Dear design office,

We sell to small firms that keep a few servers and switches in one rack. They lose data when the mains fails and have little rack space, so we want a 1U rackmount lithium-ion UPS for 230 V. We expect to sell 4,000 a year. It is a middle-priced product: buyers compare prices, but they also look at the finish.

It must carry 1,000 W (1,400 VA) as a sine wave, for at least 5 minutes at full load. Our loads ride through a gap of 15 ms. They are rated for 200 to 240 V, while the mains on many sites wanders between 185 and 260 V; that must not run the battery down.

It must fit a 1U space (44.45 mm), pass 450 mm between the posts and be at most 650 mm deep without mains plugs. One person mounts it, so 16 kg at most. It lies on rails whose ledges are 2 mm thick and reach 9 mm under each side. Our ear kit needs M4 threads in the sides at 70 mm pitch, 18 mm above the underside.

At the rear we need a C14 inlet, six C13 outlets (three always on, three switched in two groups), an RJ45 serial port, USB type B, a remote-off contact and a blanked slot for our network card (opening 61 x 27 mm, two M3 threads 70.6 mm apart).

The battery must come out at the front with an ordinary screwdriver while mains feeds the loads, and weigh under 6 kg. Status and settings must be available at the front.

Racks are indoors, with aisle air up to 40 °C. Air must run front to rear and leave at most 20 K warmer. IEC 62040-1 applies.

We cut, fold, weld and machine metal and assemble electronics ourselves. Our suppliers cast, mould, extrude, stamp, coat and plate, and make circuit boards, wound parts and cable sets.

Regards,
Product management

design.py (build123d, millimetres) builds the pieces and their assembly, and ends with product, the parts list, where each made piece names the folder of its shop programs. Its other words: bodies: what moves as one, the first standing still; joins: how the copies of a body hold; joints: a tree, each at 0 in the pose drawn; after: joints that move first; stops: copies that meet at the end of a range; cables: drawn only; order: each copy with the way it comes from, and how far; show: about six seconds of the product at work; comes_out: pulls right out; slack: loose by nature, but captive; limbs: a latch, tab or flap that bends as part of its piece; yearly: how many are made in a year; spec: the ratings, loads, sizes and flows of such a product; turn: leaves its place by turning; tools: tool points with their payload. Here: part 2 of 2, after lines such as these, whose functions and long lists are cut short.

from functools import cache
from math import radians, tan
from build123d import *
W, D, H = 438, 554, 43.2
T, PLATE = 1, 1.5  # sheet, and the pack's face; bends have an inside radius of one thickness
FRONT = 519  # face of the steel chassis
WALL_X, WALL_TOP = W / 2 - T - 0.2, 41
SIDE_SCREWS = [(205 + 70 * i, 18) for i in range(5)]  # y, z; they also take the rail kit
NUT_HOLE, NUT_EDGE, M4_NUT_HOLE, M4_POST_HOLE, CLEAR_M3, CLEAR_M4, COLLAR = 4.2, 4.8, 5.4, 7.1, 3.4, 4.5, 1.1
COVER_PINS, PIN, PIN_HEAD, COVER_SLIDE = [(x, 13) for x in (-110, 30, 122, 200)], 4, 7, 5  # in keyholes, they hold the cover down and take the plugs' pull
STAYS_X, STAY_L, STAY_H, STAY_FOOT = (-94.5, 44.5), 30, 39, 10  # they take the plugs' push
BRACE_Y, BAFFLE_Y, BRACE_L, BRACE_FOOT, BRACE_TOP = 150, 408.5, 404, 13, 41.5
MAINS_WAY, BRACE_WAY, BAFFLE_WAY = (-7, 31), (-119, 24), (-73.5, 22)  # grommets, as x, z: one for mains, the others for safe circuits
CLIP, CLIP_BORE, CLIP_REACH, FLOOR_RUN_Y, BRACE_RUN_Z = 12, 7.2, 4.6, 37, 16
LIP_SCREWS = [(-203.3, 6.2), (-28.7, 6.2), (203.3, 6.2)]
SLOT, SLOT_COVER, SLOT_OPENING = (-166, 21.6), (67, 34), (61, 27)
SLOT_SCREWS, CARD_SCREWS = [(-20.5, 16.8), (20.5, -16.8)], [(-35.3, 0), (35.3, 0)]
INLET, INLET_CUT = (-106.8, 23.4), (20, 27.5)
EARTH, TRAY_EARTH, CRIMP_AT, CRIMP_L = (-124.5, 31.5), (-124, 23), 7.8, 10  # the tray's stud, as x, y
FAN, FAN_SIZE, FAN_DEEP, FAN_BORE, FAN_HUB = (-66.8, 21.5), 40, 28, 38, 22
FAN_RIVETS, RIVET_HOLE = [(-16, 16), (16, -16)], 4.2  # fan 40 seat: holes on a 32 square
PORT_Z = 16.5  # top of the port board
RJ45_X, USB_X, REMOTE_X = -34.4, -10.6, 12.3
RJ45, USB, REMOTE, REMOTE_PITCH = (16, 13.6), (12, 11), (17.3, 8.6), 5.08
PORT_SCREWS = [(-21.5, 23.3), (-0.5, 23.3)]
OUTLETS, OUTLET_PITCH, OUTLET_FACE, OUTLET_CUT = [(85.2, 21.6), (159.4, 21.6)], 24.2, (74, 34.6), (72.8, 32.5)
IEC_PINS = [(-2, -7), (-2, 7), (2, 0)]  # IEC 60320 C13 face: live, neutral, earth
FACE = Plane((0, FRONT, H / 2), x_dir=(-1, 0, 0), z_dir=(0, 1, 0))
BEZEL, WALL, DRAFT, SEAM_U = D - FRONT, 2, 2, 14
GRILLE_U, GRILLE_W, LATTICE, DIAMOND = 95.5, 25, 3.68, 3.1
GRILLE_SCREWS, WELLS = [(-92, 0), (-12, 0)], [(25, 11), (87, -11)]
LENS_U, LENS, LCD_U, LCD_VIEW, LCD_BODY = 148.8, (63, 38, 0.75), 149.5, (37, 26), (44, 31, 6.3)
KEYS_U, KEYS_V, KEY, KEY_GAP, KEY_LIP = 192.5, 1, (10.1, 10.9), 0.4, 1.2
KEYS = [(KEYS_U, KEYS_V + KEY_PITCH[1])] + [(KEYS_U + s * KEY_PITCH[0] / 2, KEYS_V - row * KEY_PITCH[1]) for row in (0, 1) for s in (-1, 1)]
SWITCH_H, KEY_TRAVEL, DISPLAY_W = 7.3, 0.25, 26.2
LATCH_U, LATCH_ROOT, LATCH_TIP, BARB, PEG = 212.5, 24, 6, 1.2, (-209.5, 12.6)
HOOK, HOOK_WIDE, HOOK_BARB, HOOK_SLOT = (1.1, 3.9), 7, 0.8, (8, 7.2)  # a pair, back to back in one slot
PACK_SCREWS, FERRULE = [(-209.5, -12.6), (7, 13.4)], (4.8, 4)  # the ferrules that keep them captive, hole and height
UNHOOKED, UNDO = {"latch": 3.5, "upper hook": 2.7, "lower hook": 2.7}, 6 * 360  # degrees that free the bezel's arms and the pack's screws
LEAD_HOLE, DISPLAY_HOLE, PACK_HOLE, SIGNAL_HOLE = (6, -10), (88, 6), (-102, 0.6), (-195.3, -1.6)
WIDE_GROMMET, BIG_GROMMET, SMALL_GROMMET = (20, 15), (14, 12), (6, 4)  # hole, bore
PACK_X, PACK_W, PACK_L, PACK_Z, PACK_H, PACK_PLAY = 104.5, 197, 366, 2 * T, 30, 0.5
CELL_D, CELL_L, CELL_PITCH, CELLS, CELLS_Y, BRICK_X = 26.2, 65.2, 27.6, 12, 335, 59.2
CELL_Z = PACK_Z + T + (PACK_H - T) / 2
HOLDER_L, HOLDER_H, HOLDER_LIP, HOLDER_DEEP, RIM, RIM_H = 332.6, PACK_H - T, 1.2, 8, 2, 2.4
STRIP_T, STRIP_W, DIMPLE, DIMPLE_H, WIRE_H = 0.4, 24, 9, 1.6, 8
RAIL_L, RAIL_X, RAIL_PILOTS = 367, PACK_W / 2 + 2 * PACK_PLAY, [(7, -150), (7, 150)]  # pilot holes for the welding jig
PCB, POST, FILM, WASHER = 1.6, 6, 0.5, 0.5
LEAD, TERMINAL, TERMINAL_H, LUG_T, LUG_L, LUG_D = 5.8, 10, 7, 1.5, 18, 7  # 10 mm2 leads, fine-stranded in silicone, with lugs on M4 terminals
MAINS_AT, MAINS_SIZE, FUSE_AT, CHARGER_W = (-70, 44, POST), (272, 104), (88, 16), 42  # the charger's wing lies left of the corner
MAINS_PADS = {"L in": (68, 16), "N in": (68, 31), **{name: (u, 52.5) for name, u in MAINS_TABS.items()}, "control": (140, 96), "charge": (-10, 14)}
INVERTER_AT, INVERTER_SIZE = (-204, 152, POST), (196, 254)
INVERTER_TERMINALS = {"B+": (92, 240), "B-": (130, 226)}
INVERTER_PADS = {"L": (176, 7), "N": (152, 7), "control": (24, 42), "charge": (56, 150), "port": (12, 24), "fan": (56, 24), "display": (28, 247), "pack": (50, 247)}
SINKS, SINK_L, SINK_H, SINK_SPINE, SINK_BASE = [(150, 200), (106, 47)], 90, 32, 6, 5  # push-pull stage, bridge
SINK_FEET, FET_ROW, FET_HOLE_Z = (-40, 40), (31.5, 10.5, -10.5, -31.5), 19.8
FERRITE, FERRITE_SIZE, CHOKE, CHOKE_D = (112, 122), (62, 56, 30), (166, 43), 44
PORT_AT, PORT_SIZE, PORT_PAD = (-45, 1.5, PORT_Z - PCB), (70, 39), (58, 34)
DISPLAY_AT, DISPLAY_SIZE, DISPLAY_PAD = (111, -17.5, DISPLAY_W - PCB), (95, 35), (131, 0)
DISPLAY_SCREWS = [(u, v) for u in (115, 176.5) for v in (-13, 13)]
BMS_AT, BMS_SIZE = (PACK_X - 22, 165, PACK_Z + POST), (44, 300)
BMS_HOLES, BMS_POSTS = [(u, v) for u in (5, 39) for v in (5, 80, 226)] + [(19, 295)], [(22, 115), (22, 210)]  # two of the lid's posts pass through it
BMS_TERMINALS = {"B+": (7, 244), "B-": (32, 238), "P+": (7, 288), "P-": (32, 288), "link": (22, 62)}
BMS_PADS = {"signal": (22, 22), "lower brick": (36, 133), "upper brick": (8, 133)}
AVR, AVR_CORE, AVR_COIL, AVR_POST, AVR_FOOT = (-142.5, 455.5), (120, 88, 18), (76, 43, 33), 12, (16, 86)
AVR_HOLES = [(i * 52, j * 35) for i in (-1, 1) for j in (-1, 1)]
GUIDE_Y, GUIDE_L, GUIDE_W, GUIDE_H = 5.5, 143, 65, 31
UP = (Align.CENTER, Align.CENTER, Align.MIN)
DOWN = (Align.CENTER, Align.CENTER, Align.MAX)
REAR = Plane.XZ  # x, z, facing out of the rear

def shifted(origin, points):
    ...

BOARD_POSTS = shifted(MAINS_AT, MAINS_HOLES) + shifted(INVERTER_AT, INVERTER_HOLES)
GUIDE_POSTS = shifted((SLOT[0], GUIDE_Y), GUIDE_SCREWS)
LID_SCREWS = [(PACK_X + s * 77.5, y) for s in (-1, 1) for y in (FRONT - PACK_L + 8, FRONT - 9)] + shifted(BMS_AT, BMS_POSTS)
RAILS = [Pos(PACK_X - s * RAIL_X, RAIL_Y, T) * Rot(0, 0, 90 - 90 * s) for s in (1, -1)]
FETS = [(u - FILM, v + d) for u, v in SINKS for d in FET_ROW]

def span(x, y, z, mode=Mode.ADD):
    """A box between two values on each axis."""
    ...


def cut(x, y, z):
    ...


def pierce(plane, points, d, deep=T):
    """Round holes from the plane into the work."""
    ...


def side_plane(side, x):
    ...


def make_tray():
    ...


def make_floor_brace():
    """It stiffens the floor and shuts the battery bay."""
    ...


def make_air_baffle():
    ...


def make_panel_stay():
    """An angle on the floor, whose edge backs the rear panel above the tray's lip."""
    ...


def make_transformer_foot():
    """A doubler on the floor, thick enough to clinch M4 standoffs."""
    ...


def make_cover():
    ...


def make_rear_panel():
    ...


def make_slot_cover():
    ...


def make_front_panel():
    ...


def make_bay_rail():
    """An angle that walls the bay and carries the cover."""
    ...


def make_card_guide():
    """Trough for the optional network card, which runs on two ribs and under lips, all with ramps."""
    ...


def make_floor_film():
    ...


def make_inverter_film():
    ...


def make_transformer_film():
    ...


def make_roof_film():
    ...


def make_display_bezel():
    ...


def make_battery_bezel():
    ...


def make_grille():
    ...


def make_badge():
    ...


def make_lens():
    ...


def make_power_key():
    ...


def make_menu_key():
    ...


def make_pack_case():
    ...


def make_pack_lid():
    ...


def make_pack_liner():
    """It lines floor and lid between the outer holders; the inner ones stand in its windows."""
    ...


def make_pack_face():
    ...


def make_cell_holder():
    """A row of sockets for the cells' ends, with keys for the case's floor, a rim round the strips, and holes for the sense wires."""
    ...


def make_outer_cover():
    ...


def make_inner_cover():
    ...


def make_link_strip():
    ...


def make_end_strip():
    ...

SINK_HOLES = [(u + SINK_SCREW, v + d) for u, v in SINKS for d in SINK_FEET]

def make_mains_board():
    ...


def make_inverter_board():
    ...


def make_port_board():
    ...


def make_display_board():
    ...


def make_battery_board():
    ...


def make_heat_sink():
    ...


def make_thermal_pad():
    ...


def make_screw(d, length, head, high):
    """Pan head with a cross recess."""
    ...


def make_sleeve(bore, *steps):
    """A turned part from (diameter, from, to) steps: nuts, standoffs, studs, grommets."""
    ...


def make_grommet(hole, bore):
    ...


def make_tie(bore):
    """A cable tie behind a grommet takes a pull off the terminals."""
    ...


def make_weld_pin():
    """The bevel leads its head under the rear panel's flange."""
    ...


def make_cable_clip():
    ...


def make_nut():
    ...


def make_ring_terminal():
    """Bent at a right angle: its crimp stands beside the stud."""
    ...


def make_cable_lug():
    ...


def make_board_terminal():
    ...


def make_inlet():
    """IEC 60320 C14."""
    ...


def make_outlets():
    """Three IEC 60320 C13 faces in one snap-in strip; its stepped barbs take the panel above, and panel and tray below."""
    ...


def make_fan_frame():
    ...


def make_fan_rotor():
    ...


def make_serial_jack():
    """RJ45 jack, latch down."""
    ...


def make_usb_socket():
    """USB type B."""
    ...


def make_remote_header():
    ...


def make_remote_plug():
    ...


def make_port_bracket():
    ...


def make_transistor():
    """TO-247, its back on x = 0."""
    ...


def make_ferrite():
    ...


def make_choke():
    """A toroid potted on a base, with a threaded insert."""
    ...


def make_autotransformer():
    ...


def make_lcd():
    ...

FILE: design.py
@cache
def make_switch_body():
    with BuildPart() as body:
        Box(6, 6, 3.5, align=UP)
        with GridLocations(7, 4.5, 2, 2):
            Box(2, 0.7, 0.3, align=UP)
        pierce(Plane.XY.offset(3.5), [(0, 0)], 3.7, 0.8 + KEY_TRAVEL)
    return body.part


@cache
def make_switch_button():
    with BuildPart() as button:
        with Locations((0, 0, 2.7)):
            Cylinder(1.75, 2, align=UP)
        span((-1.2, 1.2), (-1.2, 1.2), (4.7, SWITCH_H))
    return button.part

@cache
def make_cell():
    with BuildPart() as cell:
        Cylinder(CELL_D / 2, CELL_L)
        with Locations((0, 0, CELL_L / 2)):  # the groove round the plus cap
            Cylinder(8.5, 0.6, align=DOWN, mode=Mode.SUBTRACT)
            Cylinder(7, 0.6, align=DOWN)
    return cell.part


@cache
def make_thermistor():
    with BuildPart() as sensor:
        span((-3, 3), (CELL_D / 2 - 1, CELL_D / 2 + 1.2), (-6, 6))
        Cylinder(CELL_D / 2, 12, mode=Mode.SUBTRACT)
    return sensor.part


def make_plug(length, high, thick):
    """A cable plug whose nose points along +x."""
    with BuildPart() as plug:
        span((-length, 0), (-high / 2, high / 2), (-thick / 2, thick / 2))
        span((0, length / 3), (1.5 - high / 2, high / 2 - 1.5), (1.5 - thick / 2, thick / 2 - 1.5))
        span((-length * 0.7, -length * 0.2), (-high / 6, high / 6), (thick / 2, thick / 2 + 1.5))
    return plug.part


def make_socket(length, high, thick):
    with BuildPart() as socket:
        span((0, length), (-high / 2, high / 2), (-thick / 2, thick / 2))
        cut((0, length / 3), (1.5 - high / 2, high / 2 - 1.5), (1.5 - thick / 2, thick / 2 - 1.5))
    return socket.part


# ================= Places =================
def on(plane, points, level=0):
    return [plane * Pos(*p[:2], level) for p in points]


TOP = POST + PCB
POWER_PAIR, POWER_SIZE, SIGNAL_PAIR, SIGNAL_SIZE = (-56, -5, 13), (27, 20, 12), (-168, -9, 8), (12, 14, 6)
CELL_ROW = [CELLS_Y + (i - (CELLS - 1) / 2) * CELL_PITCH for i in range(CELLS)]


def brick_plane(brick, side, y, lift=0):
    """Looks into the cells of a brick (-1, 1) from one side (-1, 1)."""
    return Plane((PACK_X + brick * BRICK_X + side * (CELL_L / 2 + lift), y, CELL_Z), x_dir=(0, -side, 0), z_dir=(-side, 0, 0))


def strip_place(tap):
    """The strips run from the minus end (0) down one brick to the link (6, 7) and back up the other (13)."""
    brick, k = (1, tap) if tap < 7 else (-1, 13 - tap)
    row = min(max(6 - 2 * k, -5), 5)
    return brick_plane(brick, brick if k % 2 else -brick, CELLS_Y + row * CELL_PITCH, DIMPLE_H).location


END_STRIPS = [0, 6, 7, 13]
LINK_STRIPS = [k for k in range(14) if k not in END_STRIPS]
THERMISTORS = [Pos(PACK_X + b * BRICK_X, CELL_ROW[6], CELL_Z) * Rot(40, 0, 0) * Plane.YZ.location for b in (1, -1)]  # in the valley at each brick's middle
AVR_SCREWS, AVR_Z = shifted(AVR, AVR_HOLES), T + AVR_POST
TERMINALS = [Pos(*board_at) * Pos(*at, PCB) for board_at, terminals in ((INVERTER_AT, INVERTER_TERMINALS), (BMS_AT, BMS_TERMINALS)) for at in terminals.values()]
LUGS = [p * Pos(0, 0, TERMINAL_H) * Rot(0, 0, angle) for p, angle in zip(TERMINALS, (0, 90, 90, 90, 90, 90, -62))]
LUGS.append(LUGS[-1] * Pos(0, 0, LUG_T) * Rot(0, 0, -56))  # the link's terminal joins the two bricks' lugs
LUG_SEATS = [p * Pos(0, 0, LUG_T) for p in LUGS[:6] + LUGS[7:]]
STUDS = [REAR * Pos(*EARTH) * Rot(180, 0, 90), Pos(*TRAY_EARTH) * Rot(0, 0, -90)]
RINGS = [p * Pos(0, 0, T + 1.2) for p in STUDS] + [STUDS[1] * Pos(0, 0, T + 2) * Rot(0, 0, 180)]
RAIL_RUN = (PACK_X - RAIL_X - T - CLIP_REACH, MAINS_WAY[1])
CLIPS = ([Pos(RAIL_RUN[0] + CLIP_REACH, y, RAIL_RUN[1]) * Rot(0, -90, 0) for y in (190, 280, 370)]
         + [Pos(x, BRACE_Y - T / 2, BRACE_RUN_Z) * Rot(90, 0, 90) for x in (-40, 35)] + [Pos(x, FLOOR_RUN_Y, T) * Rot(0, 0, 90) for x in (-95, -42)])
WALLS = [REAR.offset(T / 2 - y) for y in (BRACE_Y, BAFFLE_Y)]

if __name__ == "__main__":
    screw, long_screw, side_screw = make_screw(3, 6, 5.6, 2.4), make_screw(3, 10, 5.6, 2.4), make_screw(4, 6, 7.6, 2.2)
    post, clinch_nut = make_sleeve(3, (NUT_HOLE, 0, POST)), make_sleeve(3, (NUT_HOLE, -0.9, 0), (6.3, 0, 1.5))
    m4_washer, inward = make_sleeve(4.3, (9, 0, WASHER)), Rot(180, 0, 0)
    side_places = [p for s in (-1, 1) for p in on(side_plane(s, W / 2), [(s * y, z) for y, z in SIDE_SCREWS])]
    fet_places = [p * Pos(-5, 0) * Rot(0, -90, 0) for p in on(Plane.XY, shifted(INVERTER_AT, FETS), TOP + FET_HOLE_Z)]
    assembly = Compound(children=[
        Pos() * make_tray(),  # Tray-1
        FACE * make_front_panel(),  # Front panel-1
        *[p * make_bay_rail() for p in RAILS],  # Bay rail
        Pos() * make_floor_brace(),  # Floor brace-1
        Pos() * make_air_baffle(),  # Air baffle-1
        *[Pos(x, 0, 0) * make_panel_stay() for x in STAYS_X],  # Panel stay
        *[Pos(x, AVR[1], T) * make_transformer_foot() for x, _ in AVR_SCREWS[::2]],  # Transformer foot
        Pos() * make_rear_panel(),  # Rear panel-1
        Pos() * make_cover(),  # Cover-1
        *[p * make_weld_pin() for p in on(Plane.XY, COVER_PINS, H - T)],  # Cover pin
        *[p * side_screw for p in side_places],  # Side screw
        *[p * Pos(0, 0, WALL_X - T - W / 2) * inward * make_sleeve(4, (M4_NUT_HOLE, -0.9, 0), (7.9, 0, 2)) for p in side_places],  # Side nut
        *[p * inward * clinch_nut for p in on(REAR, LIP_SCREWS, -2 * T) + on(FACE, PACK_SCREWS + WELLS, -T)],  # Clinch nut
        *[p * screw for p in on(REAR, LIP_SCREWS + PORT_SCREWS) + on(FACE, WELLS, WALL)],  # Panel screw
        *[p * post for p in on(Plane.XY, BOARD_POSTS)],  # Standoff
        *[p * screw for p in on(Plane.XY, BOARD_POSTS, TOP)],  # Board screw
        *[p * post for p in on(Plane.XY, GUIDE_POSTS)],  # Guide standoff
        *[p * screw for p in on(Plane.XY, GUIDE_POSTS, POST + WALL)],  # Guide screw
        Pos(0, 0, T) * make_floor_film(),  # Floor film-1
        Pos(0, 0, T) * make_inverter_film(),  # Inverter film-1
        Pos(*AVR, T) * make_transformer_film(),  # Transformer film-1
        Pos(0, 0, H - T - FILM) * make_roof_film(),  # Roof film-1
        Pos(SLOT[0], GUIDE_Y, POST) * make_card_guide(),  # Card guide-1
        REAR * Pos(*SLOT) * make_slot_cover(),  # Slot cover-1
        *[p * make_screw(3, 6, 7.5, 2.4) for p in on(REAR, shifted(SLOT, SLOT_SCREWS), T)],  # Slot screw
        REAR * Pos(*INLET) * Rot(0, 0, 180) * make_inlet(),  # Inlet-1
        REAR * Pos(*OUTLETS[0]) * make_outlets(),  # Black outlets-1
        REAR * Pos(*OUTLETS[1]) * make_outlets(),  # Grey outlets-1
        *[p * make_sleeve(0, (4, 0, 10)) for p in STUDS],  # Earth stud
        *[p * Pos(0, 0, T) * make_sleeve(4.3, (8, 0, 1.2)) for p in STUDS],  # Toothed washer
        *[p * make_ring_terminal() for p in RINGS],  # Earth terminal
        *[p * Pos(0, 0, 0.8) * make_nut() for p in RINGS[::2]],  # Earth nut
        REAR * Pos(*FAN, -T) * make_fan_frame(),  # Fan frame-1
        REAR * Pos(*FAN, -T - 14.9) * make_fan_rotor(),  # Fan rotor-1
        *[p * make_sleeve(0, (6, 0, 1.2), (4.1, -T, 0), (3.5, -T - 3.5, -T), (4.1, -T - 6, -T - 3.5)) for p in on(REAR, shifted(FAN, FAN_RIVETS))],  # Fan rivet
        Pos(*PORT_AT) * make_port_board(),  # Port board-1
        REAR * Pos(RJ45_X, PORT_Z) * make_serial_jack(),  # Serial jack-1
        REAR * Pos(USB_X, PORT_Z) * make_usb_socket(),  # USB socket-1
        REAR * Pos(REMOTE_X, PORT_Z) * make_remote_header(),  # Remote header-1
        REAR * Pos(REMOTE_X, PORT_Z) * make_remote_plug(),  # Remote plug-1
        *[p * make_port_bracket() for p in on(REAR, PORT_SCREWS, -T)],  # Port bracket

        Pos(*MAINS_AT) * make_mains_board(),  # Mains board-1
        Pos(*INVERTER_AT) * make_inverter_board(),  # Inverter board-1
        *[p * make_heat_sink() for p in on(Plane.XY, shifted(INVERTER_AT, SINKS), TOP)],  # Heat sink
        *[p * Plane.YZ.location * Pos(0, 16, -FILM) * make_thermal_pad() for p in on(Plane.XY, shifted(INVERTER_AT, SINKS), TOP)],  # Thermal pad
        *[p * make_transistor() for p in on(Plane.XY, shifted(INVERTER_AT, FETS[:4]), TOP)],  # Battery MOSFET
        *[p * make_transistor() for p in on(Plane.XY, shifted(INVERTER_AT, FETS[4:]), TOP)],  # Bridge MOSFET
        *[p * make_sleeve(3.2, (7, 0, WASHER)) for p in fet_places],  # MOSFET washer
        *[p * Pos(0, 0, WASHER) * long_screw for p in fet_places],  # MOSFET screw
        *[p * inward * screw for p in on(Plane.XY, shifted(INVERTER_AT, SINK_HOLES), POST)],  # Sink screw
        Pos(*INVERTER_AT) * Pos(*FERRITE, PCB) * make_ferrite(),  # Ferrite transformer-1
        Pos(*INVERTER_AT) * Pos(*CHOKE, PCB) * make_choke(),  # Output choke-1
        Pos(*INVERTER_AT) * Pos(*CHOKE) * inward * screw,  # Choke screw-1
        *[p * make_board_terminal() for p in TERMINALS],  # Board terminal
        *[p * make_cable_lug() for p in LUGS],  # Cable lug
        *[p * m4_washer for p in LUG_SEATS],  # Lug washer
        *[p * Pos(0, 0, WASHER) * make_screw(4, 8, 8, 3.1) for p in LUG_SEATS],  # Lug screw
        Pos(*AVR, AVR_Z) * make_autotransformer(),  # Autotransformer-1
        *[p * make_sleeve(4, (M4_POST_HOLE, 0, AVR_POST)) for p in on(Plane.XY, AVR_SCREWS, T)],  # Transformer standoff
        *[p * m4_washer for p in on(Plane.XY, AVR_SCREWS, AVR_Z + AVR_CORE[2])],  # Transformer washer
        *[p * make_screw(4, 25, 8, 3.1) for p in on(Plane.XY, AVR_SCREWS, AVR_Z + AVR_CORE[2] + WASHER)],  # Transformer screw
        *[p * make_grommet(*BIG_GROMMET) for p in on(FACE, [LEAD_HOLE, PACK_HOLE, DISPLAY_HOLE]) + [wall * Pos(*MAINS_WAY) for wall in WALLS]],  # Lead grommet
        *[wall * Pos(*way) * make_grommet(*WIDE_GROMMET) for wall, way in zip(WALLS, (BRACE_WAY, BAFFLE_WAY))],  # Harness grommet
        FACE * Pos(*SIGNAL_HOLE) * make_grommet(*SMALL_GROMMET),  # Signal grommet-1
        *[p * make_cable_clip() for p in CLIPS],  # Cable clip
        *[p * make_tie(2 * LEAD + 0.4) for p in on(FACE, [LEAD_HOLE, PACK_HOLE], -T - 1.5)],  # Lead tie
        FACE * Pos(*SIGNAL_HOLE, -T - 1.5) * Rot(0, 0, 90) * make_tie(3),  # Signal tie-1
        FACE * make_display_bezel(),  # Display bezel-1
        FACE * Pos(LENS_U, 0, BEZEL - LENS[2]) * make_lens(),  # Lens-1
        FACE * Pos(*DISPLAY_AT) * make_display_board(),  # Display board-1
        FACE * Pos(LCD_U, 0, DISPLAY_W) * make_lcd(),  # LCD-1
        *[p * make_switch_body() for p in on(FACE, KEYS, DISPLAY_W)],  # Switch body
        *[p * make_switch_button() for p in on(FACE, KEYS, DISPLAY_W)],  # Switch button
        FACE * Pos(*KEYS[0], DISPLAY_W + SWITCH_H) * make_power_key(),  # Power key-1
        *[FACE * Pos(u, v, DISPLAY_W + SWITCH_H) * Rot(0, 0, 180 * (u < KEYS_U)) * make_menu_key() for u, v in KEYS[1:]],  # Menu key
        *[p * inward * make_screw(2.2, 6.5, 4.2, 1.8) for p in on(FACE, DISPLAY_SCREWS, DISPLAY_AT[2]) + on(FACE, GRILLE_SCREWS, GRILLE_W - WALL)],  # Tapping screw
        FACE * make_battery_bezel(),  # Battery bezel-1
        FACE * make_grille(),  # Grille-1
        FACE * Pos(0, 0, BEZEL) * make_badge(),  # Badge-1
        Pos() * make_pack_case(),  # Pack case-1
        FACE * make_pack_face(),  # Pack face-1
        Pos(0, 0, PACK_Z + PACK_H) * make_pack_lid(),  # Pack lid-1
        *[p * make_sleeve(3, (NUT_HOLE, 0, PACK_H)) for p in on(Plane.XY, LID_SCREWS, PACK_Z)],  # Lid standoff
        *[p * post for p in on(Plane.XY, shifted(BMS_AT, BMS_HOLES), PACK_Z)],  # Pack standoff
        *[p * screw for p in on(Plane.XY, shifted(BMS_AT, BMS_HOLES), PACK_Z + TOP) + on(Plane.XY, LID_SCREWS, PACK_Z + PACK_H + T)],  # Pack screw
        Pos(*BMS_AT) * make_battery_board(),  # Battery board-1
        *[brick_plane(b, s, CELLS_Y) * make_cell_holder() for b in (1, -1) for s in (-1, 1)],  # Cell holder
        *[Pos(PACK_X + b * BRICK_X, y, CELL_Z) * Rot(0, 90 if i // 2 % 2 else -90, 0) * make_cell() for b in (1, -1) for i, y in enumerate(CELL_ROW)],  # Cell
        *[strip_place(k) * make_link_strip() for k in LINK_STRIPS],  # Link strip
        *[strip_place(k) * make_end_strip() for k in END_STRIPS],  # End strip
        *[brick_plane(b, b, CELLS_Y, HOLDER_LIP + RIM_H + FILM) * make_outer_cover() for b in (1, -1)],  # Outer cover
        *[brick_plane(b, -b, CELLS_Y, HOLDER_LIP + RIM_H + FILM) * make_inner_cover() for b in (1, -1)],  # Inner cover
        *[Pos(0, 0, z) * make_pack_liner() for z in (PACK_Z + T, PACK_Z + PACK_H - FILM)],  # Pack liner
        *[p * make_thermistor() for p in THERMISTORS],  # Thermistor
        *[p * make_sleeve(3.1, (FERRULE[0] + 0.09, 0, PLATE), (6.4, PLATE, FERRULE[1])) for p in on(FACE, PACK_SCREWS)],  # Screw ferrule
        *[p * make_screw(3, FERRULE[1] + 2.9, 5.6, 2.4) for p in on(FACE, PACK_SCREWS, FERRULE[1])],  # Battery screw
        FACE * Pos(*POWER_PAIR) * make_plug(*POWER_SIZE),  # Battery plug-1
        FACE * Pos(*POWER_PAIR) * make_socket(*POWER_SIZE),  # Battery socket-1
        FACE * Pos(*SIGNAL_PAIR) * make_plug(*SIGNAL_SIZE),  # Signal plug-1
        FACE * Pos(*SIGNAL_PAIR) * make_socket(*SIGNAL_SIZE),  # Signal socket-1
    ])


# ================= Wiring: mains leads run high and signal leads low
def front(u, v, w):
    return (-u, FRONT + w, H / 2 + v)


def wire(d, colour, *points, body="frame"):
    """A lead in straight runs joined by arcs, wide ones if it is thick; a point that starts with a name lies on that body."""
    bodies = [p[0] if isinstance(p[0], str) else body for p in points]
    at = [Vector(p[1] if isinstance(p[0], str) else p) for p in points]
    runs, through = list(zip(at, at[1:])), []
    room = [(b - a).length * (0.49 if 0 < i < len(runs) - 1 else 0.9) for i, (a, b) in enumerate(runs)]
    corners = [0] + [min(d + 4 if d < LEAD else 3 * d, *pair) for pair in zip(room, room[1:])] + [0]
    for i, (a, b) in enumerate(runs):
        way = (b - a).normalized()
        through += [[bodies[i], list(a + way * corners[i]), list(way)], [bodies[i + 1], list(b - way * corners[i + 1]), list(way)]]
    return {"d": d, "finish": f"{colour} plastic", "through": through}


def rise(origin, pad, z=30):
    """From a board's pad straight up."""
    x, y = origin[0] + pad[0], origin[1] + pad[1]
    return [(x, y, origin[2] + PCB), (x, y, z)]


def mains(name, z=30):
    return rise(MAINS_AT, MAINS_PADS[name], z)


def inverter(name, z=30):
    return rise(INVERTER_AT, INVERTER_PADS[name], z)


def bms(pad, z=20):
    return rise(BMS_AT, pad, z)


def outlet(way, pin, y=36):
    """From a tab of one of the six outlets into the case."""
    x, z = OUTLETS[way // 3][0] + (way % 3 - 1) * OUTLET_PITCH + IEC_PINS[pin][0], OUTLETS[0][1] + IEC_PINS[pin][1]
    return [(x, 28, z), (x, y, z)]


def inlet(pin):
    """From a tab of the inlet, whose face mirrors the outlets', into the case."""
    return [(INLET[0] - IEC_PINS[pin][0], y, INLET[1] + IEC_PINS[pin][1]) for y in (25, 38)]


def strip(k, reach, lift=0):
    """From a collector strip's wire hole to a distance from the pack's middle."""
    x, y, z = strip_place(k).position
    return [(x, y, z + WIRE_H), (PACK_X + (reach if k < 7 else -reach), y, z + WIRE_H + lift)]


def lug(i, reach=8):
    """Out of a lug's barrel."""
    return [tuple((LUGS[i] * Pos(LUG_L + d, 0, LUG_D / 2)).position) for d in (0, reach)]


def ring(i, reach=8):
    """Out of an earth terminal's crimp."""
    return [tuple((RINGS[i] * Pos(CRIMP_AT, 0, CRIMP_L + d)).position) for d in (0, reach)]


def passing(y, way, dx, dz, reach=10):
    """Rearward through a wall's grommet."""
    return [(way[0] + dx, y + d, way[1] + dz) for d in (reach, -reach)]


def brick_wire(colour, start, b, pole):
    """Along the battery board to a pole of the brick's plug. The outer strips' wires lie in the valley between two cells."""
    top = bms(shifted(BMS_PADS["lower brick" if b > 0 else "upper brick"], [(0, 2 * pole - 6)])[0], start[-1][2])[1]
    return wire(1, colour, *start, (start[-1][0], top[1], top[2]), top, (*top[:2], BMS_AT[2] + PCB), body="pack")


def avr_lead(colour, name, k):
    """One of three double-insulated leads that run together, clipped to the bay's wall."""
    side, up = ((-1.4, -0.8), (0, 1.6), (1.4, -0.8))[k]
    x, y, z = AVR[0] + AVR_COIL[0] / 2, AVR[1] - 20, AVR_Z + AVR_CORE[2] + 3.5
    run = [(x, y, z), (x + 30, y, z), (MAINS_WAY[0] + 2.4, y, MAINS_WAY[1]), passing(BAFFLE_Y, MAINS_WAY, 2.4, 0)[1], *[(RAIL_RUN[0], d, RAIL_RUN[1]) for d in (385, 175)],
           *passing(BRACE_Y, MAINS_WAY, 2.4, 0, 8), (14, 138, 37), (66, 118, 37)]
    return wire(2.6, colour, *[(a + side, b + side, c + up) for a, b, c in run], *mains(name, 37 + up)[::-1])


def inverter_lead(colour, pole, s):
    way = passing(BRACE_Y, MAINS_WAY, -3.2, 1.7 * s, 12)
    (x, y, _), z = mains(pole + " inverter")[0], 37.5 + 1.7 * s
    return wire(2.8, colour, *inverter(pole, way[0][2]), *way, (8, 131, z), (72, 86, z), (x - 4, 86, z), *mains(pole + " inverter", z)[::-1])


def battery_leads(colour, s):
    """From the battery board to the plug, with a loop of slack to part it by; from the socket to the inverter board."""
    (u, v, w), length, apart = POWER_PAIR, POWER_SIZE[0], s * LEAD / 2
    (a, b), lead = PACK_HOLE, (LEAD_HOLE[0], LEAD_HOLE[1] + apart)
    loop = [front(a + du, b + dv + apart, out) for du, dv, out in ((0, 0, -16), (0, 0, 29.5), (-20, -6, 29.5), (-20, -12, 9.5), (2, -12, 9.5))]
    return [wire(LEAD, colour, *lug(4 + (s < 0)), *loop, *[("plug", front(u - length - d, v + 4 * s, w)) for d in (6, 0)], body="pack"),
            wire(LEAD, colour, ("socket", front(u + length, v + 4 * s, w)), ("socket", front(u + length + 10, v + 4 * s, w)), front(*lead, w), front(*lead, -22),
                 (BAFFLE_WAY[0] + 12, 445, 14 + apart), *passing(BAFFLE_Y, BAFFLE_WAY, 0, apart, 16.5)[:1 + (s > 0)], lug(int(s < 0))[0])]


LIVE, NEUTRAL, EARTH_PIN = 0, 1, 2
ROOF_Z, FLOOR_Z, BRACE_RUN_Y = 39.4, T + CLIP_REACH, BRACE_Y - T / 2 - CLIP_REACH
CABLES = [
    wire(2, "black", (REMOTE_X - REMOTE_PITCH, -4, 21.3), (REMOTE_X - REMOTE_PITCH, -12, 22), (1, -15, 26), (-2, -16, 23.5), (2, -19, 22), (9, -18, 25), (REMOTE_X, -12, 22), (REMOTE_X, -4, 21.3)),
    wire(2.8, "brown", *inlet(LIVE), (-92, 48, 30), (-76, 56, ROOF_Z), *mains("L in", ROOF_Z)[::-1]),
    wire(2.8, "blue", *inlet(NEUTRAL), (-94, 62, ROOF_Z), *mains("N in", ROOF_Z)[::-1]),
    wire(2.8, "green", *inlet(EARTH_PIN), (-120, 40, 32), (EARTH[0] - 4, 30, 30), *ring(0)[::-1]),
    wire(2.8, "green", *inlet(EARTH_PIN), (-118, 38, 18), (-118, 24, 18), *ring(1, 5)[::-1]),
    wire(2.8, "green", *ring(2, 12), (-116, 34, ROOF_Z), (-90, 42, ROOF_Z), (50, 42, ROOF_Z), *outlet(0, EARTH_PIN, 42)[::-1]),
    *[wire(2.8, colour, *outlet(a, pin), *outlet(a + 1, pin)[::-1])
      for colour, pin, ways in (("green", EARTH_PIN, range(5)), ("blue", NEUTRAL, (0, 1, 3, 4)), ("brown", LIVE, (0, 1, 3))) for a in ways],
    *[wire(2.8, colour, *mains(name, 26 + 6 * pin), (outlet(way, pin)[0][0], 52, 26 + 6 * pin), *outlet(way, pin, 42)[::-1]) for colour, name, way, pin in (
        ("brown", "L black", 2, LIVE), ("blue", "N black", 2, NEUTRAL), ("brown", "L group 1", 3, LIVE), ("brown", "L group 2", 5, LIVE), ("blue", "N grey", 4, NEUTRAL))],
    avr_lead("blue", "N tap", 0), avr_lead("yellow", "200 V", 1), avr_lead("orange", "230 V", 2), inverter_lead("brown", "L", -1), inverter_lead("blue", "N", 1),
    wire(6, "grey", *inverter("control", 28), (-135, 190, 26), *passing(BRACE_Y, BRACE_WAY, 3.5, -1.5, 18), (-70, BRACE_RUN_Y, 26), (-52, BRACE_RUN_Y, BRACE_RUN_Z),
         (47, BRACE_RUN_Y, BRACE_RUN_Z), (48, BRACE_RUN_Y, 36), *mains("control", 36)[::-1]),
    wire(3.5, "red", *inverter("charge", 34), (-140, 200, 34), *passing(BRACE_Y, BRACE_WAY, 0, 4.6), (-112, 90, 22), *mains("charge", 24)[::-1]),
    wire(3, "grey", *inverter("port", 22), *passing(BRACE_Y, BRACE_WAY, -4, -2.5), (-126, 120, FLOOR_Z), (-126, 50, FLOOR_Z), (-112, FLOOR_RUN_Y + 1.6, FLOOR_Z),
         (32, FLOOR_RUN_Y + 1.6, FLOOR_Z), (32, FLOOR_RUN_Y, 29), *rise(PORT_AT, PORT_PAD, 29)[::-1]),
    wire(3, "black", *inverter("fan", 25), *passing(BRACE_Y, BRACE_WAY, -4, 1.2), (-129.5, 120, FLOOR_Z + 3.5), (-129.5, 46, FLOOR_Z), (-114, FLOOR_RUN_Y - 1.6, FLOOR_Z),
         (FAN[0] - 17, FLOOR_RUN_Y - 1.6, FLOOR_Z), (FAN[0] - 17, T + FAN_DEEP, FAN[1] - 12)),
    wire(3.6, "grey", front(*DISPLAY_PAD, DISPLAY_AT[2]), front(*DISPLAY_PAD, 13), front(*DISPLAY_HOLE, 10), front(*DISPLAY_HOLE, -10), (-78.6, 500, 22),
         *passing(BAFFLE_Y, BAFFLE_WAY, -5.1, 0, 6), (-90, 401, 32), (-160, 404, 32), *inverter("display", 32)[::-1]),
    *battery_leads("red", 1), *battery_leads("black", -1),
    wire(3, "purple", *bms(BMS_PADS["signal"], 29.5), (PACK_X - 5, 240, 29.5), (PACK_X - 5, 420, 29.5), (PACK_X, 480, 29.5), (120, 504.5, 26), front(*SIGNAL_HOLE, -14.5), front(*SIGNAL_HOLE, 8),
         front(SIGNAL_PAIR[0] - 20, *SIGNAL_PAIR[1:]), ("signal plug", front(SIGNAL_PAIR[0] - SIGNAL_SIZE[0], *SIGNAL_PAIR[1:])), body="pack"),
    wire(3, "black", ("signal socket", front(SIGNAL_PAIR[0] + SIGNAL_SIZE[0], *SIGNAL_PAIR[1:])), ("signal socket", front(-130, -16, 5)), ("signal socket", front(-25, -16, 5)),
         front(LEAD_HOLE[0] - 4.3, LEAD_HOLE[1], 6), front(LEAD_HOLE[0] - 4.3, LEAD_HOLE[1], -26), (-52, 443, 14), *passing(BAFFLE_Y, BAFFLE_WAY, 5.1, 0, 7), (-74, 396, 36), *inverter("pack", 36)[::-1]),
    wire(LEAD, "red", *strip(13, 11, 2), (PACK_X - 13, 446, 28), *lug(2)[::-1], body="pack"),
    wire(LEAD, "black", *strip(0, 11, 2), (PACK_X + 12, 446, 28), *lug(3)[::-1], body="pack"),
    *[wire(LEAD, "red", *strip(k, 16), lug(k)[0], body="pack") for k in (6, 7)],
    *[brick_wire("white", strip(k, 21 - 1.1 * abs(3 - tap)), b, 5 - tap + 2 * (tap < 4)) for tap in range(1, 6) for b, k in ((1, tap), (-1, 13 - tap))],
    *[brick_wire("black", [tuple((p * Pos(0, CELL_D / 2 + 0.6, -6 * b)).position), *[(PACK_X + b * x, CELLS_Y - 0.6, CELL_Z + WIRE_H + 0.6) for x in (42, 17)]], b, 2.5)
      for p, b in zip(THERMISTORS, (1, -1))],
]


def n(piece, last, first=1):
    return [f"{piece}-{i}" for i in range(first, last + 1)]


def put(copies, way, travel=50):
    return {"put": copies if isinstance(copies, list) else [copies], "from": way, "travel": travel}

def made(name, material, finish):
    return {name: {"folder": name.lower().replace(" ", "_"), "material": material, "finish": finish}}


def bought(name, material, finish, grams, **more):
    return {"bought": name, "material": material, "finish": finish, "grams": grams, **more}


def thread(d, start, end, male):
    return [{"male": male, "d": d, "pitch": {3: 0.5, 4: 0.7}[d], "from": list(start), "to": list(end)}]


def brick(b, side):
    strips = [(f"Link strip-{i}", k) for i, k in enumerate(LINK_STRIPS, 1)] + [(f"End strip-{i}", k) for i, k in enumerate(END_STRIPS, 1)]
    mine = [(name, strip_place(k).position.X > PACK_X + side * BRICK_X) for name, k in strips if (k > 6) == b]
    return {"group": f"brick {b + 1}", "steps": [
        {"put": [f"Cell holder-{2 * b + 1}"]}, put(n("Cell", 12 * b + 12, 12 * b + 1), PX, 20), put(f"Cell holder-{2 * b + 2}", PX, 20),
        put([name for name, far in mine if far], PX, 10), put([name for name, far in mine if not far], NX, 10),
        put(f"Outer cover-{b + 1}", [side, 0, 0], 10), put(f"Inner cover-{b + 1}", [-side, 0, 0], 10), put(f"Thermistor-{b + 1}", PZ, 10)]}


def bolted(first, last):
    """Lugs on their terminals; the last terminal takes two."""
    lugs = [n("Cable lug", last, first)] + [["Cable lug-8"]] * (last == len(TERMINALS))
    return [put(copies, PZ, 30) for copies in (*lugs, n("Lug washer", last, first), n("Lug screw", last, first))]


def stage(i, transistor):
    """Four transistors are screwed on their sink before they are soldered."""
    return {"group": f"stage {i}", "steps": [{"put": [f"Heat sink-{i}"]}, put(f"Thermal pad-{i}", NX, 5), put(n(transistor, 4), NX, 10),
                                             *[put(n(name, 4 * i, 4 * i - 3), NX, 12) for name in ("MOSFET washer", "MOSFET screw")]]}


PX, NX, PY, NY, PZ, NZ = [1, 0, 0], [-1, 0, 0], [0, 1, 0], [0, -1, 0], [0, 0, 1], [0, 0, -1]
STEEL, PLASTIC, BLACK = "galvanised steel DX51D", "PC-ABS V0", "#232326 plastic"
POSTS = len(BOARD_POSTS)
TRAY_POSTS = n("Standoff", POSTS) + n("Guide standoff", 2) + ["Earth stud-2"]
KEY_CAPS = ["Power key-1"] + n("Menu key", 4)
KEY_NAMES = ["power", "up", "escape", "down", "enter"]
WELDS = [[name, f"Cell-{i + 1 + 12 * (k > 6)}", "weld"]  # laser welds at the dimples
         for name, k, reach in [(f"Link strip-{i}", k, 2) for i, k in enumerate(LINK_STRIPS, 1)] + [(f"End strip-{i}", k, 1) for i, k in enumerate(END_STRIPS, 1)]
         for i, y in enumerate(CELL_ROW) if abs(y - strip_place(k).position.Y) < reach * CELL_PITCH]

product = {
    "name": "1U rackmount lithium-ion UPS, 1550 VA",
    "yearly": 4000,
    "pieces": {
        **{k: v for name in ("Tray", "Cover", "Rear panel", "Front panel", "Bay rail", "Floor brace", "Air baffle", "Panel stay", "Transformer foot", "Pack case", "Pack lid", "Pack face")
           for k, v in made(name, STEEL, "zinc steel").items()},
        **{k: v for name in ("Display bezel", "Battery bezel", "Power key", "Menu key", "Card guide", "Cell holder") for k, v in made(name, PLASTIC, BLACK).items()},
        **{k: v for name in ("Mains board", "Inverter board", "Port board", "Display board", "Battery board") for k, v in made(name, "FR4", "green").items()},
        **made("Slot cover", "steel DC01", "#45434a paint"), **made("Grille", PLASTIC, "#2c69ad plastic"),
        **made("Badge", "PC", "#3c3f42 plastic"), **made("Lens", "PC", "clear"),
        **{k: v for name in ("Floor film", "Inverter film", "Transformer film", "Roof film", "Pack liner", "Outer cover", "Inner cover") for k, v in made(name, "PC V0", "black plastic").items()},
        **made("Heat sink", "aluminium 6063-T6", "aluminium"), **made("Thermal pad", "silicone", "pink rubber"),  # ceramic-filled, 3 W/mK
        **made("Link strip", "copper", "copper"), **made("End strip", "copper", "copper"),
        **{name: {"bought": "ISO7045 M3x6"} for name in ("Panel screw", "Board screw", "Sink screw", "Choke screw", "Guide screw", "Pack screw")},
        "MOSFET screw": {"bought": "ISO7045 M3x10"}, "Transformer screw": {"bought": "ISO7045 M4x25"}, "Side screw": {"bought": "ISO7380 M4x6"},
        "MOSFET washer": {"bought": "DIN137 M3"}, "Transformer washer": {"bought": "DIN137 M4"}, "Lug washer": {"bought": "DIN137 M4"},
        "Side nut": {"bought": "CLINCH M4"}, "Guide standoff": {"bought": "STANDOFF M3x6"}, "Lug screw": {"bought": "ISO7045 M4x8"},
        "Cover pin": bought("headed weld pin 4 x 2.7, head 7", "steel", "zinc steel", 0.5),
        "Cable clip": bought("cable clip for bundles to 7, self-adhesive", "PA6 V0", "white plastic", 0.3),
        "Board terminal": bought("solder-in screw terminal M4, 10 x 10 x 7, 85 A", "brass", "tin", 5, threads=thread(4, (0, 0, TERMINAL_H), (0, 0, 0), False)),
        "Cable lug": bought("crimp tube lug M4, 10 mm2, with shrink sleeve", "copper", "tin", 4),
        **{name: bought("cable tie 2.5 x 100, cut off", "PA6", "black plastic", 0.2) for name in ("Lead tie", "Signal tie")},
        "Tapping screw": {"bought": "TAPPING 2.2x6.5"}, "Clinch nut": {"bought": "CLINCH M3"},
        "Standoff": {"bought": "STANDOFF M3x6"}, "Pack standoff": {"bought": "STANDOFF M3x6"}, "Lid standoff": {"bought": "STANDOFF M3x30"},
        "Transformer standoff": {"bought": "STANDOFF M4x12"}, "Earth stud": {"bought": "STUD M4x10"}, "Earth nut": {"bought": "ISO4032 M4"},
        "Screw ferrule": bought("captive panel screw M3, press-in, cross recess", "steel", "nickel", 0.5),
        "Battery screw": bought("captive panel screw M3, press-in, cross recess", "steel", "nickel", 0.7, threads=thread(3, (0, 0, -3.5), (0, 0, -FERRULE[1] - 2.9), True)),
        "Toothed washer": bought("toothed lock washer DIN 6798 A 4.3", "spring steel", "zinc steel", 0.2),
        "Earth terminal": bought("crimp ring terminal M4, bent 90 degrees, 1.5-2.5 mm2", "copper", "tin", 0.8),
        "Slot screw": bought("washer head screw M3 x 6, cross recess, black", "steel", "blackened steel", 0.9, threads=thread(3, (0, 0, 0), (0, 0, -6), True)),
        "Inlet": bought("IEC 60320 C14 inlet 10 A 250 V, snap-in, 1 mm panel", "PA6 V0", "#36353a plastic", 11),
        "Black outlets": bought("IEC 60320 C13 outlet strip, 3 ways, 10 A 250 V, snap-in, 1 to 2 mm panel, black", "PA6 V0", "#49474e plastic", 42),
        "Grey outlets": bought("IEC 60320 C13 outlet strip, 3 ways, 10 A 250 V, snap-in, 1 to 2 mm panel, grey", "PA6 V0", "#939897 plastic", 42),
        "Fan frame": bought("fan 40 x 28 12 V 18 W 29 CFM 1100 Pa, with speed input and tacho", "PBT-GF30", "black plastic", 28),
        "Fan rotor": bought("fan 40 x 28 12 V 18 W 29 CFM 1100 Pa, with speed input and tacho", "PBT-GF30", "black plastic", 20),
        "Fan rivet": bought("nylon fan push rivet, panel hole 4.2, fan hole 3.5, grip 4.5", "PA6", "#3b393e plastic", 0.2),
        "Serial jack": bought("RJ45 jack, shielded, right angle", "brass", "nickel", 4),
        "USB socket": bought("USB type B socket, right angle", "brass", "nickel", 3),
        "Remote header": bought("terminal header 3 poles 5.08, right angle", "PA6 V0", "#8fdc9f plastic", 1.5),
        "Remote plug": bought("screw terminal plug 3 poles 5.08", "PA6 V0", "#8fdc9f plastic", 5),
        "Port bracket": bought("right-angle board screw terminal M3", "brass", "tin", 1.5, threads=thread(3, (0, 0, 0), (0, 0, -7), False)),
        "Battery MOSFET": bought("MOSFET TO-247 200 V 8 mOhm, loss 6 W", "epoxy", "black plastic", 6),
        "Bridge MOSFET": bought("MOSFET TO-247 900 V 65 mOhm, loss 4 W", "epoxy", "black plastic", 6),
        "Ferrite transformer": bought("ferrite push-pull transformer 2+2 : 24 turns, 1.3 kVA, loss 12 W, reinforced insulation", "ferrite", "yellow plastic", 350),
        "Output choke": bought("toroidal choke 1 mH 10 A, loss 6 W, on a base with an M3 insert", "copper", "copper", 180, threads=thread(3, (0, 0, 0), (0, 0, 8), False)),
        "Autotransformer": bought("autotransformer 0-200-230 V, to 294 V, 1550 VA through, loss 65 W at full boost, laminated, class H, with thermal fuse 172 C", "steel", "dark grey paint", 2400),
        "Harness grommet": bought("rubber grommet 20 x 15, 1 mm panel", "rubber", "black rubber", 1.4),
        "Lead grommet": bought("rubber grommet 14 x 12, 1 mm panel", "rubber", "black rubber", 0.6),
        "Signal grommet": bought("rubber grommet 6 x 4, 1 mm panel", "rubber", "black rubber", 0.2),
        "LCD": bought("graphic LCD 128 x 64, 44 x 31, I2C, with blue LED backlight, 3.3 V", "glass", "#2f74d8 plastic", 10),
        "Switch body": bought("tactile switch 6 x 6 x 7.3, surface mount, square head, 3.5 N", "PA6", "black plastic", 0.25),
        "Switch button": bought("tactile switch 6 x 6 x 7.3, surface mount, square head, 3.5 N", "acetal (POM)", "grey plastic", 0.05),
        "Cell": bought("LiFePO4 power cell 26650, 3.2 V 2.5 Ah, 50 A", "steel", "green plastic", 80),
        "Thermistor": bought("NTC thermistor 10k, saddle, self-adhesive", "epoxy", "black plastic", 0.3),
        "Battery plug": bought("keyed battery connector, 2 poles, 50 A, plug", "PA6 V0", "black plastic", 12),
        "Battery socket": bought("keyed battery connector, 2 poles, 50 A, socket", "PC V0", "clear", 12),
        "Signal plug": bought("wire-to-wire connector, 5 poles at 2.5, plug", "PA6 V0", "black plastic", 1),
        "Signal socket": bought("wire-to-wire connector, 5 poles at 2.5, socket", "PA6 V0", "black plastic", 1),
    },
    "bodies": {
        "frame": ["Tray-1"],
        "pack": ["Pack case-1", "Pack face-1", "Pack lid-1", "Battery board-1", "Lead grommet-2", "Signal grommet-1", "Lead tie-2", "Signal tie-1",
                 *[copy for name in ("Screw ferrule", "Thermistor", "Pack liner", "Outer cover", "Inner cover") for copy in n(name, 2)],
                 *n("Board terminal", 7, 3), *n("Cable lug", 8, 3), *n("Lug washer", 7, 3), *n("Lug screw", 7, 3),
                 *n("Lid standoff", 6), *n("Pack standoff", 7), *n("Pack screw", 13), *n("Cell holder", 4), *n("Cell", 24), *n("Link strip", 10), *n("End strip", 4)],
        "bezel": ["Battery bezel-1", "Grille-1", "Badge-1", *n("Tapping screw", 6, 5)],
        "plug": ["Battery plug-1"], "socket": ["Battery socket-1"], "signal plug": ["Signal plug-1"], "signal socket": ["Signal socket-1"],
        "left screw": ["Battery screw-1"], "right screw": ["Battery screw-2"], "rotor": ["Fan rotor-1"],
        **{f"{name} key": [cap, f"Switch button-{i}"] for i, (name, cap) in enumerate(zip(KEY_NAMES, KEY_CAPS), 1)},
    },
    "joins": [
        *[[name, "Tray-1", "weld"] for name in ["Front panel-1", "Floor brace-1", "Air baffle-1"] + n("Bay rail", 2) + n("Panel stay", 2) + n("Transformer foot", 2)],
        ["Pack face-1", "Pack case-1", "weld"],  # spot welds
        *[[name, "Cover-1", "weld"] for name in n("Cover pin", 4)],
        *WELDS,
        # nuts, standoffs, stud and ferrules are clinched: the sheet flows into a knurled undercut
        *[[name, "Tray-1", "press"] for name in TRAY_POSTS + n("Clinch nut", 3) + n("Side nut", 10)],
        *[[name, "Front panel-1", "press"] for name in n("Clinch nut", 7, 4)], ["Earth stud-1", "Rear panel-1", "press"],
        *[[name, f"Transformer foot-{1 + i // 2}", "press"] for i, name in enumerate(n("Transformer standoff", 4))],
        *[[name, "Pack case-1", "press"] for name in n("Lid standoff", 6) + n("Pack standoff", 7)], *[[name, "Pack face-1", "press"] for name in n("Screw ferrule", 2)],
        *[[name, "Rear panel-1", "snap"] for name in ("Inlet-1", "Black outlets-1", "Grey outlets-1")], *[[name, "Fan frame-1", "snap"] for name in n("Fan rivet", 2)],
        *[[name, "Tray-1", "snap"] for name in ("Black outlets-1", "Grey outlets-1")],
        *[[name, "Port board-1", "solder"] for name in ["Serial jack-1", "USB socket-1", "Remote header-1"] + n("Port bracket", 2)],
        ["Remote plug-1", "Remote header-1", "press"],  # it is plugged in and pulled out by hand, and held by its contacts and a catch
        *[[name, "Inverter board-1", "solder"] for name in ["Ferrite transformer-1", "Output choke-1"] + n("Battery MOSFET", 4) + n("Bridge MOSFET", 4) + n("Board terminal", 2)],
        *[[name, "Battery board-1", "solder"] for name in n("Board terminal", 7, 3)],
        *[[name, "Display board-1", "solder"] for name in ["LCD-1"] + n("Switch body", 5)], *[[cap, f"Switch button-{i}", "press"] for i, cap in enumerate(KEY_CAPS, 1)],
        *[[name, "Tray-1", "glue"] for name in ["Floor film-1", "Inverter film-1", "Transformer film-1"] + n("Cable clip", 7, 6)],
        *[[name, "Bay rail-1", "glue"] for name in n("Cable clip", 3)], *[[name, "Floor brace-1", "glue"] for name in n("Cable clip", 5, 4)],
        ["Roof film-1", "Cover-1", "glue"], ["Lens-1", "Display bezel-1", "glue"], ["Badge-1", "Grille-1", "glue"],
        *[[film, under, "glue"] for film, under in zip(n("Pack liner", 2) + n("Outer cover", 2) + n("Inner cover", 2), ["Pack case-1", "Pack lid-1"] + [f"Cell holder-{i}" for i in (2, 3, 1, 4)])],
        ["Thermistor-1", "Cell-7", "glue"], ["Thermistor-2", "Cell-19", "glue"], ["Display bezel-1", "Front panel-1", "snap"],
    ],
    "limbs": [
        {"name": "latch", "of": "Battery bezel-1", "box": [[-LATCH_U - 2, -8, -7], [-LATCH_U + 3, 8, LATCH_ROOT - 1]], "at": front(1 - LATCH_U, 0, LATCH_ROOT), "axis": NZ, "range": [0, UNHOOKED["latch"]]},
        # no finger reaches the hooks: their ramps bend them when the bezel is pulled, at some 20 N for the pair
        *[{"name": name, "of": "Battery bezel-1", "box": [[HOOK[0] - 4, HOOK[1] + 3.3 * s - 2.5, -7], [HOOK[0] + 4, HOOK[1] + 3.3 * s + 2.5, GRILLE_W - WALL - 1]],
           "at": front(HOOK[0], HOOK[1] + 3 * s, GRILLE_W - WALL), "axis": [s, 0, 0], "range": [0, UNHOOKED[name]]} for name, s in (("upper hook", 1), ("lower hook", -1))],
    ],
    "joints": [
        # the bezel is free after 9 mm and is then laid aside
        {"name": "bezel", "type": "slide", "on": "frame", "moves": "bezel", "at": front(-100, 0, 0), "axis": PY, "range": [0, 440], "comes_out": True, "after": UNHOOKED},
        # plugs and sockets hang on limp leads, which bend about their grommets
        *[{"name": name, "type": "hinge", "on": "pack", "moves": name, "at": front(*at, 0), "axis": PZ, "slack": True, "after": {"bezel": 440, f"{mate}.slide": 12}}
          for name, mate, at in (("plug", "socket", PACK_HOLE), ("signal plug", "signal socket", SIGNAL_HOLE))],
        *[{"name": name, "type": "turn-slide", "on": "frame", "moves": name, "at": front(*LEAD_HOLE, 14), "axis": NX, "about": PZ,
           "range": {"slide": [0, 12], "turn": [0, 110]}, "comes_out": True, "after": {"bezel": 440, f"{name}.slide": 12}} for name in ("socket", "signal socket")],
        # the screws ride on the pack, but their threads run in the front panel's nuts
        *[{"name": name, "type": "screw", "on": "pack", "moves": name, "at": front(*at, 0), "axis": PY, "pitch": 0.5, "range": [0, UNDO], "after": {"bezel": 440}}
          for name, at in zip(("left screw", "right screw"), PACK_SCREWS)],
        {"name": "pack", "type": "slide", "on": "frame", "moves": "pack", "at": [PACK_X, FRONT, PACK_Z], "axis": PY, "range": [0, PACK_L + 10], "comes_out": True,
         "after": {"bezel": 440, "socket.slide": 12, "socket.turn": 110, "signal socket.slide": 12, "signal socket.turn": 110, "left screw": UNDO, "right screw": UNDO}},
        {"name": "fan", "type": "hinge", "on": "frame", "moves": "rotor", "at": [FAN[0], T, FAN[1]], "axis": PY},
        *[{"name": name, "type": "slide", "on": "frame", "moves": f"{name} key", "at": front(*at, BEZEL), "axis": NY, "range": [0, KEY_TRAVEL]} for name, at in zip(KEY_NAMES, KEYS)],
    ],
    "stops": [{"joint": "pack", "at": 0, "between": ["Pack face-1", "Front panel-1"]}, {"joint": "bezel", "at": 0, "between": ["Battery bezel-1", "Front panel-1"]}],
    "cables": CABLES,  # one of 3 mm or more to a header has several cores; only the pack's signal lead is housed after it is threaded
    "order": [
        {"put": ["Tray-1"]}, put(TRAY_POSTS, NZ, 15), put(n("Clinch nut", 3), PY, 5), put(n("Side nut", 5), PX, 5), put(n("Side nut", 10, 6), NX, 5),
        {"group": "front", "steps": [{"put": ["Front panel-1"]}, put(n("Clinch nut", 7, 4), NY, 5)]},
        *[{"group": f"foot {i}", "steps": [{"put": [f"Transformer foot-{i}"]}, put(n("Transformer standoff", 2 * i, 2 * i - 1), NZ, 15)]} for i in (1, 2)],
        put(n("Bay rail", 2) + n("Panel stay", 2) + ["Floor brace-1", "Air baffle-1"], PZ), put("@foot 1", PZ), put("@foot 2", PZ), put("@front", PZ),
        put(["Lead grommet-1"] + n("Lead grommet", 5, 3) + n("Harness grommet", 2), PY, 10),
        put(["Floor film-1", "Inverter film-1"] + n("Cable clip", 7, 6), PZ), put("Transformer film-1", PZ), put("Card guide-1", PZ), put(n("Guide screw", 2), PZ),
        *[put(name, PZ) for name in ("Toothed washer-2", "Earth terminal-2", "Earth terminal-3", "Earth nut-2")],
        stage(1, "Battery MOSFET"), stage(2, "Bridge MOSFET"),
        {"group": "inverter", "steps": [
            {"put": ["Inverter board-1"]}, put(n("Board terminal", 2), PZ), put("@stage 1", PZ), put("@stage 2", PZ), put(["Ferrite transformer-1", "Output choke-1"], PZ),
            put(n("Sink screw", 4) + ["Choke screw-1"], NZ, 10)]},
        put("@inverter", PZ), put("Mains board-1", PZ), put(n("Board screw", POSTS), PZ), *bolted(1, 2), put("Lead tie-1", NY), put(n("Cable clip", 5), PZ),
        put("Autotransformer-1", PZ), put(n("Transformer washer", 4), PZ), put(n("Transformer screw", 4), PZ),
        {"group": "ports", "steps": [{"put": ["Port board-1"]}, put(["Serial jack-1", "USB socket-1", "Remote header-1"] + n("Port bracket", 2), PZ, 20)]},
        {"group": "rear", "steps": [
            {"put": ["Rear panel-1"]}, put("Earth stud-1", NY, 15), put("Toothed washer-1", PY, 15), put("Earth terminal-1", PY, 15), put("Earth nut-1", PY, 15),
            put("Inlet-1", NY), put(["Fan frame-1", "Fan rotor-1"], PY), put(n("Fan rivet", 2), NY, 10),
            put("@ports", PY), put(n("Panel screw", 5, 4), NY, 10)]},
        put("@rear", NY), put(n("Panel screw", 3), NY, 10), put("Black outlets-1", NY), put("Grey outlets-1", NY),
        put("Remote plug-1", NY, 20), put("Slot cover-1", NY, 10), put(n("Slot screw", 2), NY, 10),
        {"group": "keys", "steps": [{"put": ["Display board-1"]}, put(n("Switch body", 5) + n("Switch button", 5), PY, 10), put("LCD-1", PY, 10), put(KEY_CAPS, PY, 10)]},
        {"group": "display", "steps": [{"put": ["Display bezel-1"]}, put("Lens-1", PY, 5), put("@keys", NY), put(n("Tapping screw", 4), NY)]},
        put("@display", PY), put(n("Panel screw", 7, 6), PY),
        {"group": "lid", "steps": [{"put": ["Cover-1"]}, put(n("Cover pin", 4), NZ, 10), put("Roof film-1", NZ)]},
        {"put": ["@lid"], "path": [[0, -COVER_SLIDE, 0], [0, 0, 50]]}, put(n("Side screw", 5), NX, 10), put(n("Side screw", 10, 6), PX, 10),
        brick(0, 1), brick(1, -1),
        {"group": "monitor", "steps": [{"put": ["Battery board-1"]}, put(n("Board terminal", 7, 3), PZ)]},
        {"group": "pack lid", "steps": [{"put": ["Pack lid-1"]}, put("Pack liner-2", NZ)]},
        {"group": "battery", "steps": [
            {"put": ["Pack case-1"]}, put(n("Lid standoff", 6) + n("Pack standoff", 7), NZ, 35),
            put("Pack face-1", PY, 20), *[put([f"Screw ferrule-{i}", f"Battery screw-{i}"], PY, 10) for i in (1, 2)], put("Pack liner-1", PZ),
            put("@monitor", PZ), put(n("Pack screw", 7), PZ), put("@brick 1", PZ), put("@brick 2", PZ), put(["Lead grommet-2", "Signal grommet-1"], NY, 8), *bolted(3, 7),
            put(["Lead tie-2", "Signal tie-1"], NY, 2), put("@pack lid", PZ, 35), put(n("Pack screw", 13, 8), PZ, 10), put(["Battery plug-1", "Signal plug-1"], PY, 20)]},
        put("@battery", PY, PACK_L + 10), put(["Battery socket-1", "Signal socket-1"], NX, 12),
        {"group": "door", "steps": [{"put": ["Battery bezel-1"]}, put("Grille-1", PY, 20), put(n("Tapping screw", 6, 5), NY), put("Badge-1", PY, 5)]},
        put("@door", PY),
    ],
    "show": [
        {"move": {"power": KEY_TRAVEL}, "seconds": 0.3}, {"light": True, "move": {"power": 0, "fan": 720}, "seconds": 1},
        {"move": UNHOOKED, "seconds": 0.3}, {"move": {"bezel": 440}, "seconds": 1},
        {"move": {"socket.slide": 12, "signal socket.slide": 12}, "seconds": 0.3}, {"move": {"socket.turn": 110, "signal socket.turn": 110}, "seconds": 0.6},
        {"move": {"left screw": UNDO, "right screw": UNDO}, "seconds": 0.8}, {"move": {"pack": 280, "fan": 2160}, "seconds": 1.8},
    ],
    "spec": {
        # the size is without screw heads and plug, and the watts are its output
        "size": [W, D, H], "grams": 13600, "volts": 230, "watts": 1100, "ip": 20, "ambient": 40,
        "mates": [["Inlet-1", "C14"], ["Black outlets-1", "C13"], ["USB socket-1", "USB type B"], ["Serial jack-1", "RJ45 jack"], ["Fan frame-1", "fan 40"], ["Rear panel-1", "fan 40 seat"]],
        "swap": {"pull": PY, "grip": "Pack face-1", "release": "latch", "tools": True, "undo": n("Battery screw", 2)},
        # the fan moves some 7.5 l/s: 4 K for the 33 W on mains. On battery, for 9 minutes at full load, the cells soak up some 55 of the 209 W
        "air": {"in": PY, "watts": 209, "rise": 20},
        "loads": [{"on": "Black outlets-1", "newtons": 50, "way": way} for way in (PY, NY)],  # IEC 60320: a plug leaves at 50 N at most
        "amps": {"Link strip-1": 34, "End strip-1": 34, "Cable lug-1": 34},
    },
}
